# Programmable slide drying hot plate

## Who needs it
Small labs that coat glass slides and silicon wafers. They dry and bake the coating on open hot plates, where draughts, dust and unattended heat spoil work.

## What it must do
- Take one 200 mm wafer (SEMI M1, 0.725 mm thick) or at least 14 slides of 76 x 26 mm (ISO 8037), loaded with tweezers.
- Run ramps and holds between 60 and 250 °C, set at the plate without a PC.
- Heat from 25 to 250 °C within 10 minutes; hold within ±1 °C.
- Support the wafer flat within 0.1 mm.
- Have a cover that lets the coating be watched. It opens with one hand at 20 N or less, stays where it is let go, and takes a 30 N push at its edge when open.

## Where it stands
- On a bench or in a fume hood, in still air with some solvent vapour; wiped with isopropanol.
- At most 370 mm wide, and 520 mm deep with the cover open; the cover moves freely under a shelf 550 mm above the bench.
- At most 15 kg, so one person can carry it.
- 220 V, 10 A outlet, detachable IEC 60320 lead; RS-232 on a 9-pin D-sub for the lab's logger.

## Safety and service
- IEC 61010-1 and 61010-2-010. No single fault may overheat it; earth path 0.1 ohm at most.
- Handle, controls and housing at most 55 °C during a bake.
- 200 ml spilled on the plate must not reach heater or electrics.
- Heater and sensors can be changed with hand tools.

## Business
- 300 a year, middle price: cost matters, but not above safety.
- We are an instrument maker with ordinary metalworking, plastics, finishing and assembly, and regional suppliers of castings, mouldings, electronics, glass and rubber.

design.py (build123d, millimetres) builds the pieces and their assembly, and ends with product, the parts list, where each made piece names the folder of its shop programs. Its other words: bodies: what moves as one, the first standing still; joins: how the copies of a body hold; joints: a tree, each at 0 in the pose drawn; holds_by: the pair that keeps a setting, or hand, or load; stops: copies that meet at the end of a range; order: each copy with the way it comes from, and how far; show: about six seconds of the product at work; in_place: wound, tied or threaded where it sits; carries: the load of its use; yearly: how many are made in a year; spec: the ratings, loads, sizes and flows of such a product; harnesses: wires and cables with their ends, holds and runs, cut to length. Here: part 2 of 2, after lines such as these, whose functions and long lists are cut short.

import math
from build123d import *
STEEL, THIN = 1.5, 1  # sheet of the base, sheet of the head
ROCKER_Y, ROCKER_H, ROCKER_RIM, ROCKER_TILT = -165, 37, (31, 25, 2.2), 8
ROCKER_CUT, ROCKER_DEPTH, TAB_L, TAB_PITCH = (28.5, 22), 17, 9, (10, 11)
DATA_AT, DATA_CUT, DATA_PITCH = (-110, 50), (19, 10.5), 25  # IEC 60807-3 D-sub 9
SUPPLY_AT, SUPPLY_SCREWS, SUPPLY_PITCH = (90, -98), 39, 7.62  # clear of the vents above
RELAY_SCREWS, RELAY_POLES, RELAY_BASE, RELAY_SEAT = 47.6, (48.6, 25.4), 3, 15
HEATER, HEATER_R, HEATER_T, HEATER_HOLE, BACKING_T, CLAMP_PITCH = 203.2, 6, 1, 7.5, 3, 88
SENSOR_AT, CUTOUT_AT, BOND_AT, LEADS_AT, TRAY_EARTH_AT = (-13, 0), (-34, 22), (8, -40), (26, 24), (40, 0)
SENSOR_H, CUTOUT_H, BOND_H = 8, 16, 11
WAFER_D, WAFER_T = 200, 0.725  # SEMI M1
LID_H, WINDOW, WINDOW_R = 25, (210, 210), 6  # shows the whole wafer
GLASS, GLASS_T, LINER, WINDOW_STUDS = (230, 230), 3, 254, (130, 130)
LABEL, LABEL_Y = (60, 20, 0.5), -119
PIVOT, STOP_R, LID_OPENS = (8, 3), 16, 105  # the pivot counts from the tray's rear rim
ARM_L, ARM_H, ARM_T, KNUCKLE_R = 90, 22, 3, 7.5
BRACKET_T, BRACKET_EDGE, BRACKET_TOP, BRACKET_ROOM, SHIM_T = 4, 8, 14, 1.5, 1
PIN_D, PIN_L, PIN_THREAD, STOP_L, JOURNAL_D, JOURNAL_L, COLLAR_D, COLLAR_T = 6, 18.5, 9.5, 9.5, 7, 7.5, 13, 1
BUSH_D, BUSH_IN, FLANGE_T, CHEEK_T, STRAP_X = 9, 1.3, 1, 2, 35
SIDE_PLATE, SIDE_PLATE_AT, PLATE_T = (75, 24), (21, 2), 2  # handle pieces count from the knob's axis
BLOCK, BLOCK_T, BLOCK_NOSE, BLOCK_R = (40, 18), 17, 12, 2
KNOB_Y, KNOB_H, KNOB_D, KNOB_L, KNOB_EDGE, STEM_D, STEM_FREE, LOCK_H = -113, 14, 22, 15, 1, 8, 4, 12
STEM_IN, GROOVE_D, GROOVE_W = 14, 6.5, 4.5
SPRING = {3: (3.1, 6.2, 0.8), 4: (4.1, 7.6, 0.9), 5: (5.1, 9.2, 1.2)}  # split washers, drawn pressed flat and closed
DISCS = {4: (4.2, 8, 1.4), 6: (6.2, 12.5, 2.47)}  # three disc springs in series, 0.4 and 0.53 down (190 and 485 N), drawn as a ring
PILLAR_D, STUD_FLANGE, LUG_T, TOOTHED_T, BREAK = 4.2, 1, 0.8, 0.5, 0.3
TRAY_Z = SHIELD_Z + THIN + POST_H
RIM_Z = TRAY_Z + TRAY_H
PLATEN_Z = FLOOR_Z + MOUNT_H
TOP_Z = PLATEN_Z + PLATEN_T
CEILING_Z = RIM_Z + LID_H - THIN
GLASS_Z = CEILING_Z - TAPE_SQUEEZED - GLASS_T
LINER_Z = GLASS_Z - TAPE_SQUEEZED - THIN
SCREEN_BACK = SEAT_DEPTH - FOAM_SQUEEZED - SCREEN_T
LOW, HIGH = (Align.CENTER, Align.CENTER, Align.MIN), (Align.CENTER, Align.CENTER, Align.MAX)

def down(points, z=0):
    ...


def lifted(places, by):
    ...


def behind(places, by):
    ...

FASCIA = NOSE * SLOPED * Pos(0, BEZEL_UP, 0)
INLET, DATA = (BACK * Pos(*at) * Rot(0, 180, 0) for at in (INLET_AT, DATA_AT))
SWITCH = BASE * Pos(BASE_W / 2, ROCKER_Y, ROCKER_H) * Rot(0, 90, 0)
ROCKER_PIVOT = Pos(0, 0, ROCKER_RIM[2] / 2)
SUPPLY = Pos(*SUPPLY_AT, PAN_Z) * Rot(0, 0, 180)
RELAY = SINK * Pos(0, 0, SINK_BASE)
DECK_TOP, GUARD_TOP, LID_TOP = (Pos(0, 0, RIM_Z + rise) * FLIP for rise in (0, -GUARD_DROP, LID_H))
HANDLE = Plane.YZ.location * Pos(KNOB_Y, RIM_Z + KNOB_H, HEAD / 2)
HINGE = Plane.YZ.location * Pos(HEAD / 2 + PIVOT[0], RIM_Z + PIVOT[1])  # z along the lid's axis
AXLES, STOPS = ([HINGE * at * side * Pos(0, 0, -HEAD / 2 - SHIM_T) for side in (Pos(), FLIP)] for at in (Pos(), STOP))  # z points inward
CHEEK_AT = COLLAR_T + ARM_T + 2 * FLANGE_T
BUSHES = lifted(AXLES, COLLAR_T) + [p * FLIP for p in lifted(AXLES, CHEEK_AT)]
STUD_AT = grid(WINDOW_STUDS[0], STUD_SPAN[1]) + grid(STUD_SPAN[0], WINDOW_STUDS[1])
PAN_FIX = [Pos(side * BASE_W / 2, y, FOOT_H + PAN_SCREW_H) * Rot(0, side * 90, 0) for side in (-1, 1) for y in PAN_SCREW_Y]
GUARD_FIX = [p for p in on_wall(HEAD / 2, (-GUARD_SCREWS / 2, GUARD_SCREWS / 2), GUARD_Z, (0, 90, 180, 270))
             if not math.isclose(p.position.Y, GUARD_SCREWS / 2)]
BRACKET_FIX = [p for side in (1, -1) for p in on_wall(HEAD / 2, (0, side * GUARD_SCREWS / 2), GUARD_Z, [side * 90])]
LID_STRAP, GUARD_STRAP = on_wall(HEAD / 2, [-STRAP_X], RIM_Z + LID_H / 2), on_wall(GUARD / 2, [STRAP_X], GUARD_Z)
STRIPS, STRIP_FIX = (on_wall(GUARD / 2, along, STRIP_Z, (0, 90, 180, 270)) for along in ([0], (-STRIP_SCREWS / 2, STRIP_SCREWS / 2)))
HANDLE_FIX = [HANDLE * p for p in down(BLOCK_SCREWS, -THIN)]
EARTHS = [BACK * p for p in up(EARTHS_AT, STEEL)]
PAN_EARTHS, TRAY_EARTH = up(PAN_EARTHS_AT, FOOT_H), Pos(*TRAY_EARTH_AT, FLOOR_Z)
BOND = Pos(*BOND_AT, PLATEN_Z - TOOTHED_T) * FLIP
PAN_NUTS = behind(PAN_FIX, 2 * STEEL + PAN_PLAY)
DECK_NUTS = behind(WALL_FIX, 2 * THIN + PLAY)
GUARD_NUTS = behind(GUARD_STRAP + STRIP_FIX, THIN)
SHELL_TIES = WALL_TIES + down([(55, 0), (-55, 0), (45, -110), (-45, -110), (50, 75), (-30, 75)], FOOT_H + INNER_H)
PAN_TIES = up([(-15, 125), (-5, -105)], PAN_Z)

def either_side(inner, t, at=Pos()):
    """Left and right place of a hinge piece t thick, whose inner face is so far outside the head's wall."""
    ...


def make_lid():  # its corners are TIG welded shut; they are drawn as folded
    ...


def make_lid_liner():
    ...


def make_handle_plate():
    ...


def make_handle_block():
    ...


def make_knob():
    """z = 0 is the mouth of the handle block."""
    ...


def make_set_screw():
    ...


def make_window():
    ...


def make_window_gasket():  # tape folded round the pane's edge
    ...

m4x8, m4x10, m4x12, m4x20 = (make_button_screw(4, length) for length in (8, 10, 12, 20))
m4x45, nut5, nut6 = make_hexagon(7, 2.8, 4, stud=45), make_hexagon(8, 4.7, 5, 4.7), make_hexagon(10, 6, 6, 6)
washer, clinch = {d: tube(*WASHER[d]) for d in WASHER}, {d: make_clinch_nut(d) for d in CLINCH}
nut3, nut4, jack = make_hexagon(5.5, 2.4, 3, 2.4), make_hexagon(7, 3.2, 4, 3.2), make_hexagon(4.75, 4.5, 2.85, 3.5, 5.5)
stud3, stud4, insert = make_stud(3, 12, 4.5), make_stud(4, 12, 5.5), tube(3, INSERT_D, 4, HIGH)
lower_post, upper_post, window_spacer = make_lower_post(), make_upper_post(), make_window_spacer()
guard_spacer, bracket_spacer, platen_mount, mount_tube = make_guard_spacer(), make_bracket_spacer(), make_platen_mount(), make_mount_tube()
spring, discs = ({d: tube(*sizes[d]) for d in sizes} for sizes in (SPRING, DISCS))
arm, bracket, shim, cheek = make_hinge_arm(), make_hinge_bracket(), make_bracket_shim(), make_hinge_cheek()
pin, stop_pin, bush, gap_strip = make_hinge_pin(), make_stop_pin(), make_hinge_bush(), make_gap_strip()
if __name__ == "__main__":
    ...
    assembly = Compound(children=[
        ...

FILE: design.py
        *[p * bracket for p in either_side(SHIM_T, BRACKET_T)],  # Hinge bracket
        *[p * bracket_spacer for p in lifted(BRACKET_FIX, SHIM_T + BRACKET_T)],  # Bracket spacer
        *[p * pin for p in AXLES],  # Hinge pin
        *[p * stop_pin for p in STOPS],  # Stop pin
        *[p * bush for p in BUSHES],  # Hinge bush
        *[p * cheek for p in either_side(SHIM_T - CHEEK_AT - CHEEK_T, CHEEK_T, Rot(0, 0, -LID_OPENS))],  # Hinge cheek
        *[p * discs[6] for p in lifted(AXLES, CHEEK_AT + CHEEK_T)],  # Hinge spring washer
        *[p * nut6 for p in lifted(AXLES, CHEEK_AT + CHEEK_T + DISCS[6][2])],  # Hinge nut
        LID_TOP * make_lid(),  # Lid-1
        Pos(0, LABEL_Y, RIM_Z + LID_H) * Box(*LABEL, align=LOW),  # Warning label-1
        *[p * arm for p in either_side(-THIN - ARM_T, ARM_T)],  # Hinge arm
        *[p * clinch[4] for p in behind(LID_STRAP, THIN)],  # Lid nut
        *[p * stud3 for p in down(STUD_AT, CEILING_Z)],  # Window stud
        Pos(0, 0, GLASS_Z + GLASS_T / 2) * make_window_gasket(),  # Window gasket-1
        *[p * window_spacer for p in down(STUD_AT, CEILING_Z)],  # Window spacer
        Pos(0, 0, GLASS_Z) * make_window(),  # Window-1
        Pos(0, 0, LINER_Z) * make_lid_liner(),  # Lid liner-1
        *[p * spring[3] for p in down(STUD_AT, LINER_Z)],  # Liner spring washer
        *[p * nut3 for p in down(STUD_AT, LINER_Z - SPRING[3][2])],  # Liner nut
        HANDLE * make_handle_plate(),  # Handle plate-1
        HANDLE * Pos(0, 0, PLATE_T) * make_handle_block(),  # Handle block-1
        *[p * spring[4] for p in HANDLE_FIX],  # Handle spring washer
        *[p * m4x12 for p in lifted(HANDLE_FIX, SPRING[4][2])],  # Handle screw
        HANDLE * Pos(0, 0, PLATE_T + BLOCK_T) * make_knob(),  # Knob-1
        HANDLE * Pos(-GROOVE_D / 2 - 8, 0, PLATE_T + LOCK_H) * Rot(0, -90, 0) * make_set_screw(),  # Set screw-1
    ])

UP, DOWN, LEFT, RIGHT, FORE, AFT = [0, 0, 1], [0, 0, -1], [-1, 0, 0], [1, 0, 0], [0, -1, 0], [0, 1, 0]


def point(place, *at):
    return [round(v, 3) for v in (place * Pos(*at)).position]


def way(place, direction=UP):
    return [round(v, 5) for v in (place * Pos(*direction)).position - place.position]


def copies(name, last, first=1):
    return [f"{name}-{k}" for k in range(first, last + 1)]


def put(side, travel, *steps):
    """One step for each copy or list of copies, all from one side."""
    return [{"put": [step] if isinstance(step, str) else step, "from": side, "travel": travel} for step in steps]


def drive(name, places, travel):
    """Each copy goes in along its own axis."""
    sides = {}
    for copy, place in zip(copies(name, len(places)), places):
        sides.setdefault(tuple(way(place)), []).append(copy)
    return [{"put": names, "from": side, "travel": travel} for side, names in sides.items()]


def joined(kind, host, guests):
    return [[guest, host, kind] for guest in guests]


def made(material, finish, *names, **more):
    return {name: {"folder": name.lower().replace(" ", "_"), "material": material, "finish": finish, **more} for name in names}


def standard(size, *names, grade="304"):
    return {name: {"bought": size, "material": f"stainless steel {grade}", "finish": "stainless steel"} for name in names}


def unit(title, material, finish, grams, *threads, **more):
    return {"bought": title, "material": material, "finish": finish, "grams": grams, "threads": threads, **more}


def thread(male, d, start, end, x=0):
    return {"male": male, "d": d, "pitch": {2.85: 0.635, 3: 0.5, 4: 0.7, 6: 1}[d], "from": [x, 0, start], "to": [x, 0, end]}


STAINLESS = ("stainless steel 304", "stainless steel")
ROCKER_NAME = "lit rocker switch 31 x 25, cut-out 28.5 x 22, 2-pole, 16 A, 230 V"
FOOT_NAME = "rubber foot with stud 22 x 20, M6 x 10, 18 kg"
OUTWARD, INWARD = way(FASCIA), way(FASCIA, DOWN)

# Wiring
HEATER_AMPS, EARTH_WIRE, HOT_EARTH_WIRE, HOT_RING = 5.2, "1 mm2 green-yellow", "1 mm2 mica-glass green-yellow", "ring M4 nickel"


def end(on, by, place, at, out, row=RIGHT, **more):
    return {"on": on, "by": by, "at": point(place, *at), "out": way(place, out), "row": way(place, row), **more}


def ring(on, place, z, out, by="ring M4", **more):
    return end(on, by, place, (0, 0, z), out, UP, **more)


def header(ref, **more):
    return {"board": "Control board-1", "ref": ref, **more}


def tie(number):
    place = (SHELL_TIES + PAN_TIES)[number - 1]
    return {"tie": f"Tie mount-{number}", "at": point(place, 0, 0, 7.5), "along": way(place, RIGHT)}


def switch_end(x, row):
    return end("Power switch-1", "spade 6.3", SWITCH, (x, 0, -ROCKER_DEPTH - TAB_L), DOWN, row, pitch=TAB_PITCH[1])


def supply_end(first, poles):
    return end("Power supply-1", "fork", SUPPLY, (24.25, (first + poles / 2 - 3.5) * SUPPLY_PITCH, 15), RIGHT, AFT, pitch=SUPPLY_PITCH)


def relay_ends(side):
    return {name: end("Solid state relay-1", "fork", RELAY, (side * RELAY_POLES[0] / 2, k * RELAY_POLES[1] / 2, RELAY_SEAT), [side, 0, 0], UP)
            for name, k in (("b", -1), ("c", 1))}


def pair(nets, size, colours, amps, start="a", finish="b"):
    return [[net, f"{start}.{k}", f"{finish}.{k}", f"{size} {colour}", amps] for k, (net, colour) in enumerate(zip(nets.split(), colours.split()), 1)]


# With the unit on its left side, the leads let the pan lie open beside it
HARNESSES = [
    {"name": "Inlet earth", "after": "Tie mount-8",
     "ends": {"a": end("Mains inlet-1", "spade 6.3", INLET, (0, 7, -32), DOWN), "b": ring("Earth stud-1", EARTHS[0], STUD_FLANGE, AFT)},
     "runs": [["a", 100, [100, 112, 96], [72, 145, 98], "b"]], "wires": [["PE", "a.1", "b.1", EARTH_WIRE]]},
    {"name": "Inlet", "after": "Tie mount-8", "holds": {"t": tie(1), "u": tie(2)},
     "ends": {"a": end("Mains inlet-1", "spade 6.3", INLET, (0, 3, -32), DOWN, pitch=14),
              "b": switch_end(0, AFT)},
     "runs": [["a", 85, "t", 143, "u", 115, [98, -145, 70], "b"]], "wires": pair("L_IN N_IN", "1 mm2", "brown blue", HEATER_AMPS)},
    {"name": "Feed", "after": "Tie mount-8", "holds": {"t": tie(5)},
     "ends": {"a": switch_end(TAB_PITCH[0], FORE), "b": header("J7")},
     "runs": [["a", 130, "t"], {"via": ["t", 330, [5, -100, 110], [20, -75, 104], [85, -62, 100], [70, -35, 100], [0, -25, 98], "b"], "cover": "sleeve"}],
     "wires": pair("N L", "1 mm2", "blue brown", HEATER_AMPS)},
    {"name": "Heater", "after": "Post nut-1",
     "ends": {"a": end("Heater-1", "lead", Pos(*LEADS_AT, PLATEN_Z - HEATER_T), (0, 0, -4), DOWN, pitch=10),
              "b": header("J9", out=UP, fitted_in_place=True),
              "platen": ring("Earth pillar-1", BOND, BOND_H, FORE, HOT_RING, after="Earth pillar-1"),
              "pe": ring("Earth stud-2", EARTHS[1], STUD_FLANGE, AFT)},
     "holds": {"y": {"at": [2.4, -1, TRAY_Z + 9], "along": DOWN}, "t": tie(3), "u": tie(7)},
     "runs": [{"via": ["a", 45, "y"], "cover": "white glass-fibre sleeve"}, ["platen", 34, "y"],
              {"via": ["y", 110, [2.4, -1, 118], [16, 0, 104], "t"], "cover": "white glass-fibre sleeve", "dressed": True},
              {"via": ["t", 325, [125, 8, 110], [125, 40, 92], [60, 30, 85], [0, 17, 92], "b"], "cover": "white glass-fibre sleeve"},
              ["t", 110, [82, 38, 112], "u", 110, [22, 130, 108], "pe"]],
     "wires": [*pair("HEAT N_SAFE", "1 mm2 mica-glass", "white blue", HEATER_AMPS), ["PE", "platen.1", "pe.1", HOT_EARTH_WIRE]]},
    {"name": "Tray earth", "after": "Post nut-1", "holds": {"t": tie(8)},
     "ends": {"a": ring("Tray earth stud-1", TRAY_EARTH, STUD_FLANGE, LEFT, HOT_RING, after="Lead sleeve-1"),
              "b": ring("Earth stud-3", EARTHS[2], STUD_FLANGE, AFT)},
     "runs": [{"via": ["a", 167, [10, 7, 173], [-0.5, 4.2, 164], [-0.5, 4.2, 118], [0, 25, 104], "t"], "dressed": True},
              ["t", 110, [-40, 130, 108], "b"]],
     "wires": [["PE", "a.1", "b.1", HOT_EARTH_WIRE]]},
    {"name": "Sensors", "after": "Post nut-1",
     "ends": {"a": end("Thermocouple-1", "lead", Pos(*SENSOR_AT, PLATEN_Z), (0, 0, -SENSOR_H), DOWN, pitch=1),
              "b": header("J2", out=UP, fitted_in_place=True),
              "c": end("Thermal cutout-1", "lead", Pos(*CUTOUT_AT, PLATEN_Z), (8, 0, 3 - CUTOUT_H), RIGHT, AFT, pitch=2)},
     "holds": {"y": {"at": [-3.6, -0.5, TRAY_Z + 2], "along": DOWN}, "t": tie(4)},
     "runs": [["a", 29, "y"], ["c", 43, "y"],
              {"via": ["y", 105, [-3.6, -0.5, 116], [-10, 0, 106], [-22, 0, 104], "t"], "cover": "grey glass-fibre sleeve", "dressed": True},
              ["t", 190, [-138, -10, 100], "b"]],
     "wires": pair("FEED LOOP", "AWG24 mica-glass", "red black", 0.05, "c"),
     "cables": [{"kind": "2x0.22 screened type K mica-glass cable", "d": 2.4, "from": "a", "to": "b",
                 "cores": [["TC+", "1", "4", "green", 0], ["TC-", "2", "5", "white", 0], ["GND", "3", "3", "screen", 0]]}]},
    {"name": "Screen", "after": "Tie mount-8", "holds": {"t": tie(6)},
     "ends": {"a": end("Touch screen-1", "JST XH 4", FASCIA, (0, 0, SCREEN_BACK), DOWN), "b": header("J4")},
     "runs": [{"via": ["a", 125, [-5, -140, 65], "t", 215, [-135, -105, 100], "b"], "cover": "ties"}],
     "wires": pair("+12V TO_SCREEN FROM_SCREEN GND", "AWG24", "red yellow green black", 0.17)},
    {"name": "Data", "after": "Jack screw-1",
     "ends": {"a": end("Data socket-1", "solder", DATA, (0, 1.4, -9 - STEEL), DOWN,
                       pins={k: point(DATA, 2.77 * (3 - k), 1.4, -9 - STEEL) for k in (2, 3, 5)}), "b": header("J3")},
     "runs": [["a", 190, [-105, 100, 80], [-97, 50, 85], "b"]],
     "wires": [["TXD", "a.2", "b.1", "AWG24 yellow"], ["RXD", "a.3", "b.2", "AWG24 green"], ["GND", "a.5", "b.3", "AWG24 black"]]},
    {"name": "Pan earth", "after": "Post nut-1",
     "ends": {"a": ring("Earth stud-3", EARTHS[2], STUD_FLANGE + LUG_T, LEFT), "b": ring("Pan earth stud-2", PAN_EARTHS[1], STEEL, FORE)},
     "runs": [["a", 250, [-70, 135, 85], [-65, 80, 90], [-80, 60, 55], "b"]], "wires": [["PE", "a.1", "b.1", EARTH_WIRE]]},
    {"name": "Supply mains", "after": "Board screw-1", "ends": {"a": header("J6"), "b": supply_end(1, 2)},
     "runs": [["a", 85, "b"]], "wires": pair("L N", "0.75 mm2", "brown blue", 0.1)},
    {"name": "Supply earth", "after": "Board screw-1", "ends": {"a": supply_end(3, 1), "b": ring("Pan earth stud-1", PAN_EARTHS[0], STEEL, LEFT)},
     "runs": [["a", 150, [38, -95, 48], [50, -58, 48], "b"]], "wires": [["PE", "a.1", "b.1", EARTH_WIRE]]},
    {"name": "Supply 12 V", "after": "Board screw-1", "ends": {"a": header("J1"), "b": supply_end(4, 2)}, "holds": {"t": tie(10)},
     "runs": [["a", 105, [-55, -72, 54], "t", 65, "b"]], "wires": [["VIN", "a.1", "b.2", "AWG22 red", 0.3], ["GND", "a.2", "b.1", "AWG22 black", 0.3]]},
    {"name": "Relay mains", "after": "Board screw-1", "ends": {"a": header("J8"), **relay_ends(-1)},
     "runs": [["a", 95, "b"], ["a", 70, "c"]],
     "wires": [["L_SAFE", "a.1", "b.1", "1 mm2 brown", HEATER_AMPS], ["HEAT", "a.2", "c.1", "1 mm2 black", HEATER_AMPS]]},
    {"name": "Relay drive", "after": "Board screw-1", "ends": {"a": header("J11"), **relay_ends(1)}, "holds": {"t": tie(9)},
     "runs": [["a", 125, [-55, 52, 54], "t", 110, [40, 132, 38], "b"], ["t", 80, "c"]],
     "wires": [["LOOP", "a.1", "b.1", "AWG22 red", 0.012], ["DRIVE", "a.2", "c.1", "AWG22 black", 0.012]]},
    {"name": "Lid earth", "after": "Guard screw-10",
     "ends": {"a": ring("Earth screw-1", LID_STRAP[0], 0, RIGHT), "b": ring("Earth screw-2", GUARD_STRAP[0], 0, LEFT)},
     "runs": [["a", 80, [0, 163, 208], "b"]], "wires": [["PE", "a.1", "b.1", "1 mm2 silicone green-yellow"]]},
]

product = {
    "name": "Programmable covered hot plate",
    "yearly": 300,
    "pieces": {
        **made("steel DC01", "white paint", "Shell", "Front panel", "Rear panel"),
        **made("galvanised steel DX51D", "zinc steel", "Bottom pan", "Screen retainer"),
        **made(*STAINLESS, "Heat shield", "Tray", "Deck", "Drip well", "Wire tube", "Mount tube", "Guard", "Guard spacer",
               "Bracket spacer", "Bracket shim", "Backing plate", "Earth pillar", "Lid", "Lid liner", "Window spacer", "Handle plate",
               "Hinge arm", "Hinge bracket", "Hinge cheek", "Stop pin", "Gap strip", "Vent frame"),
        **made(*STAINLESS, "Hinge pin", threads=[thread(True, PIN_D, PIN_L - PIN_THREAD, PIN_L)]),
        **made("phosphor bronze", "bronze", "Hinge bush"),
        **made("stainless steel 303", "stainless steel", "Upper post", "Lower post", "Platen mount", "Knob"),
        **made("aluminium 6061-T6", "grey anodised aluminium", "Platen"),
        **made("aluminium 6063-T6", "aluminium", "Heat sink"),
        **made("ceramic fibre board", "white", "Floor insulation"),
        **made("ABS V0", "#a69c92 paint", "Bezel"),
        **made("foam", "black foam", "Screen gasket"),
        **made("silicone", "red rubber", "Lead sleeve"),
        **made("PEEK", "white plastic", "Handle block"),
        **made("FR4", "green", "Control board"),
        **standard("ISO7380 M3x4", "Supply screw"),
        **standard("ISO7380 M3x6", "Bezel screw", "Board screw"),
        **standard("ISO7380 M4x8", "Pan screw", "Sink screw", "Earth screw", "Strip screw"),
        **standard("ISO7380 M4x10", "Relay screw"),
        **standard("ISO7380 M4x12", "Handle screw", "Backing screw"),
        **standard("ISO7380 M4x20", "Guard screw", "Pillar screw"),
        **standard("ISO4017 M4x45", "Platen screw"),  # a spanner reaches them through the air gap, and the platen lifts out
        **standard("ISO2338 3x8", "Wafer stop"),
        **standard("ISO4026 M4x8", "Set screw"),
        **standard("ISO7089 M3", "Supply washer"),
        **standard("ISO7089 M5", "Post washer"),
        **standard("large washer ISO7093 M4, 12 x 1, stainless", "Platen washer"),
        **standard("spring lock washer M3, DIN 127 B, 3.1 x 6.2 x 0.8", "Liner spring washer"),
        **standard("spring lock washer M4, DIN 127 B, 4.1 x 7.6 x 0.9", "Handle spring washer"),
        **standard("spring lock washer M5, DIN 127 B, 5.1 x 9.2 x 1.2", "Post spring washer"),
        **standard("ISO4032 M3", "Liner nut"),
        **standard("ISO4032 M4", "Earth nut"),
        **standard("ISO4032 M5", "Post nut"),
        **standard("CLINCH M4", "Pan nut"),
        **standard("CLINCH M4", "Deck nut", "Guard nut", "Lid nut", grade="17-4PH"),  # harder than the stainless sheet
        **standard("STUD M5x50", "Post stud", grade="17-4PH"),
        **standard("CLINCH M6", "Foot nut"),
        **standard("STANDOFF M3x10", "Board pillar"),
        **standard("STUD M4x12", "Pan earth stud"),
        "Bezel insert": {"bought": "INSERT M3x4"},
        **dict.fromkeys(("Backing spring washer", "Platen spring washer", "Pillar spring washer"),
                        unit("3 disc springs DIN 2093 A, 8 x 4.2 x 0.4, 210 N, Inconel 718, 600 C", "nickel alloy 718", "nickel", 0.4)),
        "Hinge spring washer": unit("3 disc springs DIN 2093 A, 12.5 x 6.2 x 0.7, 610 N, stainless", "stainless spring steel 301", "stainless steel", 1.5),
        "Hinge nut": unit("all-metal lock nut M6, DIN 980 V, stainless, waxed", *STAINLESS, 2.5, thread(False, 6, 0, 6)),
        "Lock washer": unit("toothed lock washer M4, DIN 6797 A, 4.3 x 8 x 0.5", *STAINLESS, 0.1),  # drawn without teeth
        "Earth stud": unit("weld stud M4 x 12, ISO 13918 PT, steel 4.8, copper plated", "mild steel S235", "copper plated steel", 1, thread(True, 4, 2, 12)),
        "Tray earth stud": unit("weld stud M4 x 12, ISO 13918 PT, stainless A2", *STAINLESS, 1, thread(True, 4, 2, 12)),
        "Window stud": unit("weld stud M3 x 12, ISO 13918 PT, stainless A2", *STAINLESS, 0.6, thread(True, 3, 2, 12)),
        "Foot": unit(FOOT_NAME, "rubber", "black rubber", 8),
        "Foot stud": unit(FOOT_NAME, "zinc steel", "zinc steel", 6, thread(True, 6, STEEL, STEEL + 10)),
        "Shell grommet": unit("silicone grommet for a 25 mm hole, 25 x 19, 1.5 mm panel", "silicone", "red rubber", 2, flexible=True),
        "Tray grommet": unit("silicone grommet for a 20 mm hole, 20 x 15, 1 mm panel", "silicone", "red rubber", 2, flexible=True),
        "Tie mount": unit("self-adhesive cable tie mount 19 x 19", "PA6", "white plastic", 0.6),
        "Window": unit("tinted glass-ceramic pane 230 x 230 x 3, ground edges", "glass", "black glass", 406),  # glass-ceramic
        "Window gasket": unit("oven window tape 20 x 2, knitted fibreglass, PTFE-coated, 260 C", "fabric", "black fabric", 22),
        "Warning label": unit("hot surface warning label, aluminium, 60 x 20 x 0.5, self-adhesive, 150 C", "aluminium", "#f2c200 paint", 1.6),
        "Power switch": unit(ROCKER_NAME, "pa66", "black plastic", 11.2),
        "Switch rocker": unit(ROCKER_NAME, "pc", "red plastic", 3.8),
        "Mains inlet": unit("IEC appliance inlet C14, 10 A, with fuse, snap-in, 1.5 mm panel", "pa6", "black plastic", 17),  # 5 x 20, F 8 A
        "Data socket": unit("D-sub 9 panel socket, solder cups, 4-40 nuts", "steel", "nickel", 8,
                            *[thread(False, 2.85, 0, -4, side * DATA_PITCH / 2) for side in (-1, 1)]),
        "Jack screw": unit("D-sub jack screw 4-40", "brass", "nickel", 0.8, thread(True, 2.85, 0, -5.5)),
        "Touch screen": unit("serial TFT touch screen display module 4.3 inch, 12 V 2 W, LED backlight", "glass", "#1e2f55 plastic", 110),
        "Power supply": unit("enclosed power supply 12 V 15 W, 1.3 A, 62.5 x 51 x 28", "aluminium", "aluminium", 130,
                             *[thread(False, 3, 0, 2, side * SUPPLY_SCREWS / 2) for side in (-1, 1)]),
        "Solid state relay": unit("solid state relay 25 A, 24 to 380 V AC, control 3 to 32 V DC", "aluminium", "white plastic", 103),  # on thermal paste
        "Heater": unit("etched foil mica heater 203.2 x 203.2, 220 V 1140 W, punched, with leads", "mica", "grey", 110),
        "Thermocouple": unit("screw-in thermocouple probe type K, M4, insulated junction, 400 C, with screened lead", *STAINLESS, 3, thread(True, 4, 0, -6)),
        "Thermal cutout": unit("ceramic bimetal thermostat, thermal cut-out 330 C, opens when hot, M4 stud, with leads", "ceramic", "white", 10, thread(True, 4, 0, -6)),
        "Wafer": unit("silicon wafer 200 mm", "silicon", "chrome", 53, prop=True),
    },
    "bodies": {
        "frame": ["Shell-1"],
        "lid": ["Lid-1", "Warning label-1", "Window-1", "Lid liner-1", "Handle plate-1", "Handle block-1", "Knob-1", "Set screw-1", "Lid nut-1",
                "Earth screw-1", "Lock washer-7", "Window gasket-1", *copies("Hinge arm", 2), *copies("Hinge bush", 4),
                *copies("Window stud", 8), *copies("Window spacer", 8), *copies("Liner spring washer", 8), *copies("Liner nut", 8),
                *copies("Handle spring washer", 2), *copies("Handle screw", 2)],
        "rocker": ["Switch rocker-1"],
    },
    "joins": [
        *joined("weld", "Shell-1", ["Front panel-1", "Rear panel-1"]),  # TIG
        *[[f"{pin} pin-{k}", f"Hinge bracket-{k}", "weld"] for pin in ("Hinge", "Stop") for k in (1, 2)],  # TIG, on the outer face
        *joined("weld", "Lid-1", copies("Hinge arm", 2)),  # spot welds, on a rod through both eyes
        *joined("weld", "Drip well-1", ["Deck-1", "Wire tube-1", *copies("Mount tube", 4)]),  # TIG, all round
        *joined("weld", "Guard-1", copies("Guard spacer", 6) + copies("Bracket spacer", 4)),  # TIG tacks, on a pin through each hole
        *joined("weld", "Tray-1", copies("Bracket shim", 2)),  # spot welds
        *joined("weld", "Rear panel-1", copies("Earth stud", 3)),  # studs by capacitor discharge
        *joined("weld", "Tray-1", ["Tray earth stud-1"]),
        *joined("weld", "Lid-1", copies("Window stud", 8)),
        *joined("press", "Bottom pan-1", copies("Pan nut", 4) + copies("Foot nut", 4) + copies("Board pillar", 4) + copies("Pan earth stud", 2)),
        *joined("press", "Tray-1", copies("Post stud", 4)),
        *joined("press", "Platen-1", copies("Wafer stop", 2)),
        *joined("press", "Deck-1", copies("Deck nut", 10)),
        *joined("press", "Guard-1", copies("Guard nut", 9)),
        *joined("press", "Lid-1", ["Lid nut-1"]),
        *joined("press", "Bezel-1", copies("Bezel insert", 4)),  # knurled and melted in
        *joined("press", "Lead sleeve-1", ["Tray grommet-1"]),
        *joined("snap", "Shell-1", ["Power switch-1", "Shell grommet-1"]),
        *joined("snap", "Rear panel-1", ["Mains inlet-1"]),
        *joined("snap", "Tray-1", ["Tray grommet-1"]),
        *joined("glue", "Shell-1", copies("Tie mount", 8) + ["Vent frame-1"]),
        *joined("glue", "Lid-1", ["Warning label-1"]),
        *joined("glue", "Bottom pan-1", copies("Tie mount", 10, 9)),
        *joined("rests", "Tray-1", ["Floor insulation-1"]),
        *joined("rests", "Platen-1", ["Wafer-1"]),
    ],
    "joints": [
        {"name": "lid", "type": "hinge", "on": "frame", "moves": "lid", "at": point(HINGE), "axis": LEFT,
         "range": [0, LID_OPENS], "holds_by": ["Hinge cheek-2", "Hinge bush-4"]},  # and likewise on the left
        {"name": "power", "type": "hinge", "on": "frame", "moves": "rocker", "at": point(SWITCH * ROCKER_PIVOT), "axis": FORE,
         "range": [0, 2 * ROCKER_TILT]},
    ],
    "stops": [{"joint": "lid", "at": 0, "between": ["Lid-1", "Tray-1"]},
              {"joint": "lid", "at": LID_OPENS, "between": ["Hinge arm-2", "Stop pin-2"]}],  # the left arm stops likewise
    "order": [
        {"put": ["Shell-1"]},
        *put(FORE, 100, "Front panel-1"),
        {"group": "rear", "steps": [{"put": ["Rear panel-1"]}, *drive("Earth stud", EARTHS, 20)]},
        *put(AFT, 30, "@rear", "Mains inlet-1"),  # the welded housing is coated before the inlet goes in
        *put(FORE, 20, "Data socket-1"),
        *put(AFT, 20, copies("Jack screw", 2)),
        *put(RIGHT, 30, ["Power switch-1", "Switch rocker-1"]),
        {"group": "bezel", "steps": [{"put": ["Bezel-1"]}, *put(INWARD, 20, copies("Bezel insert", 4), "Screen gasket-1")]},
        *put(OUTWARD, 20, "@bezel"),
        *put(INWARD, 25, "Touch screen-1", "Screen retainer-1", copies("Bezel screw", 4)),
        *put(UP, 20, "Vent frame-1"),
        *drive("Tie mount", SHELL_TIES, 20),
        # Each screw in the platen, which is soft when hot, goes 200 degrees past finger tight: its disc springs then give 190 N
        {"group": "platen", "steps": [
            {"put": ["Platen-1"]},
            *put(UP, 20, copies("Wafer stop", 2)),
            *put(DOWN, 40, ["Thermocouple-1", "Thermal cutout-1"], "Heater-1", "Backing plate-1", copies("Backing spring washer", 9),
                 copies("Backing screw", 9), "Lock washer-9", "Earth pillar-1", "Pillar spring washer-1", "Pillar screw-1")]},
        {"group": "well", "steps": [{"put": ["Drip well-1"]}, *put(DOWN, 20, copies("Mount tube", 4), "Wire tube-1")]},
        {"group": "deck", "steps": [{"put": ["Deck-1"]}, *drive("Deck nut", DECK_NUTS, 10), *put(DOWN, 60, "@well")]},
        {"group": "guard", "steps": [{"put": ["Guard-1"]}, *drive("Guard nut", GUARD_NUTS, 10),
                                     *drive("Guard spacer", behind(GUARD_FIX, 0), 20), *drive("Bracket spacer", behind(BRACKET_FIX, 0), 20)]},
        {"group": "head", "steps": [
            {"put": ["Tray-1"]},
            *drive("Bracket shim", BRACKET_FIX[::2], 10),
            *put(UP, 100, copies("Post stud", 4), "Tray earth stud-1", "Tray grommet-1", "Lead sleeve-1", "Lock washer-4", "Earth nut-4",
                 "Floor insulation-1", "@deck"),
            *put(DOWN, 100, "@guard"),
            *drive("Guard screw", GUARD_FIX, 30),
            *put(UP, 60, copies("Platen mount", 4), "@platen"),
            *put(DOWN, 60, copies("Platen washer", 4), copies("Platen spring washer", 4), copies("Platen screw", 4),
                 copies("Upper post", 4), "Heat shield-1", copies("Lower post", 4))]},
        *put(UP, 60, "Shell grommet-1", "@head"),
        *put(DOWN, 30, copies("Post washer", 4), copies("Post spring washer", 4), copies("Post nut", 4)),
        *put(FORE, 20, copies("Lock washer", 3), copies("Earth nut", 3)),
        {"group": "pan", "steps": [
            {"put": ["Bottom pan-1"]},
            *drive("Pan nut", PAN_NUTS, 10),
            *put(DOWN, 20, copies("Board pillar", 4) + copies("Pan earth stud", 2)),
            *put(UP, 40, copies("Foot nut", 4), copies("Tie mount", 10, 9), "Heat sink-1", "Power supply-1"),
            *put(DOWN, 20, copies("Sink screw", 2), copies("Supply washer", 2), copies("Supply screw", 2),
                 *[[f"Foot-{k}", f"Foot stud-{k}"] for k in range(1, 5)]),
            *put(UP, 40, "Solid state relay-1", copies("Relay screw", 2), "Control board-1", copies("Board screw", 4),
                 copies("Lock washer", 6, 5), copies("Earth nut", 6, 5))]},  # the pan lies beside the shell, and takes its leads
        *put(DOWN, 60, "@pan"),
        *drive("Pan screw", PAN_FIX, 20),
        *drive("Gap strip", STRIPS, 20),
        *drive("Strip screw", STRIP_FIX, 20),
        *[{"group": f"bracket {k}", "steps": [{"put": [f"Hinge bracket-{k}"]}, *put(side, 10, [f"Hinge pin-{k}", f"Stop pin-{k}"])]}
          for k, side in ((1, RIGHT), (2, LEFT))],
        {"group": "pane", "steps": [{"put": ["Window-1"]}, {"put": ["Window gasket-1"], "in_place": "wound"}]},
        {"group": "cover", "steps": [
            {"put": ["Lid-1"]},
            *put(DOWN, 30, copies("Hinge arm", 2), copies("Window stud", 8)),
            *put(FORE, 10, "Lid nut-1"),
            *put(RIGHT, 30, "Handle plate-1", "Handle block-1"),
            *put(LEFT, 20, copies("Handle spring washer", 2), copies("Handle screw", 2)),
            *put(RIGHT, 30, "Knob-1"),
            *put(FORE, 20, "Set screw-1"),
            *put(UP, 20, "Warning label-1"),
            *put(DOWN, 30, copies("Window spacer", 8), "@pane", "Lid liner-1",
                 copies("Liner spring washer", 8), copies("Liner nut", 8)),
            *drive("Hinge bush", behind(BUSHES, 0), 10),
            *put(LEFT, 30, "@bracket 1"),
            *put(RIGHT, 30, "@bracket 2"),
            *[step for name in ("Hinge cheek", "Hinge spring washer", "Hinge nut") for step in drive(name, AXLES, 20)]]},
        *put(UP, 60, "Wafer-1", "@cover"),  # the user lays the wafer in under the open lid
        *put(LEFT, 30, copies("Guard screw", 8, 7)),
        *put(RIGHT, 30, copies("Guard screw", 10, 9)),
        *put(AFT, 20, copies("Lock washer", 8, 7), copies("Earth screw", 2)),
    ],
    "harnesses": HARNESSES,
    "show": [{"move": {"power": 2 * ROCKER_TILT}, "seconds": 0.4}, {"move": {"lid": LID_OPENS}, "seconds": 2},
             {"move": {"lid": 0}, "seconds": 2}, {"move": {"power": 0}, "seconds": 0.4}, {"light": True, "seconds": 1.5}],
    "carries": [{"on": ["Platen-1"], "newtons": 20}],
    "spec": {"volts": 220, "watts": 1150, "wafer": WAFER_D, "range_c": [50, 300], "hot": {"Heater-1": 320}, "ip": 20,
             "size": [333, None, 234], "grams": 13600,
             "mates": [["Platen-1", "wafer chuck 200", [0, 0, TOP_Z], UP]]},  # square, for slides too; a tweezer notch serves for lift pins
}
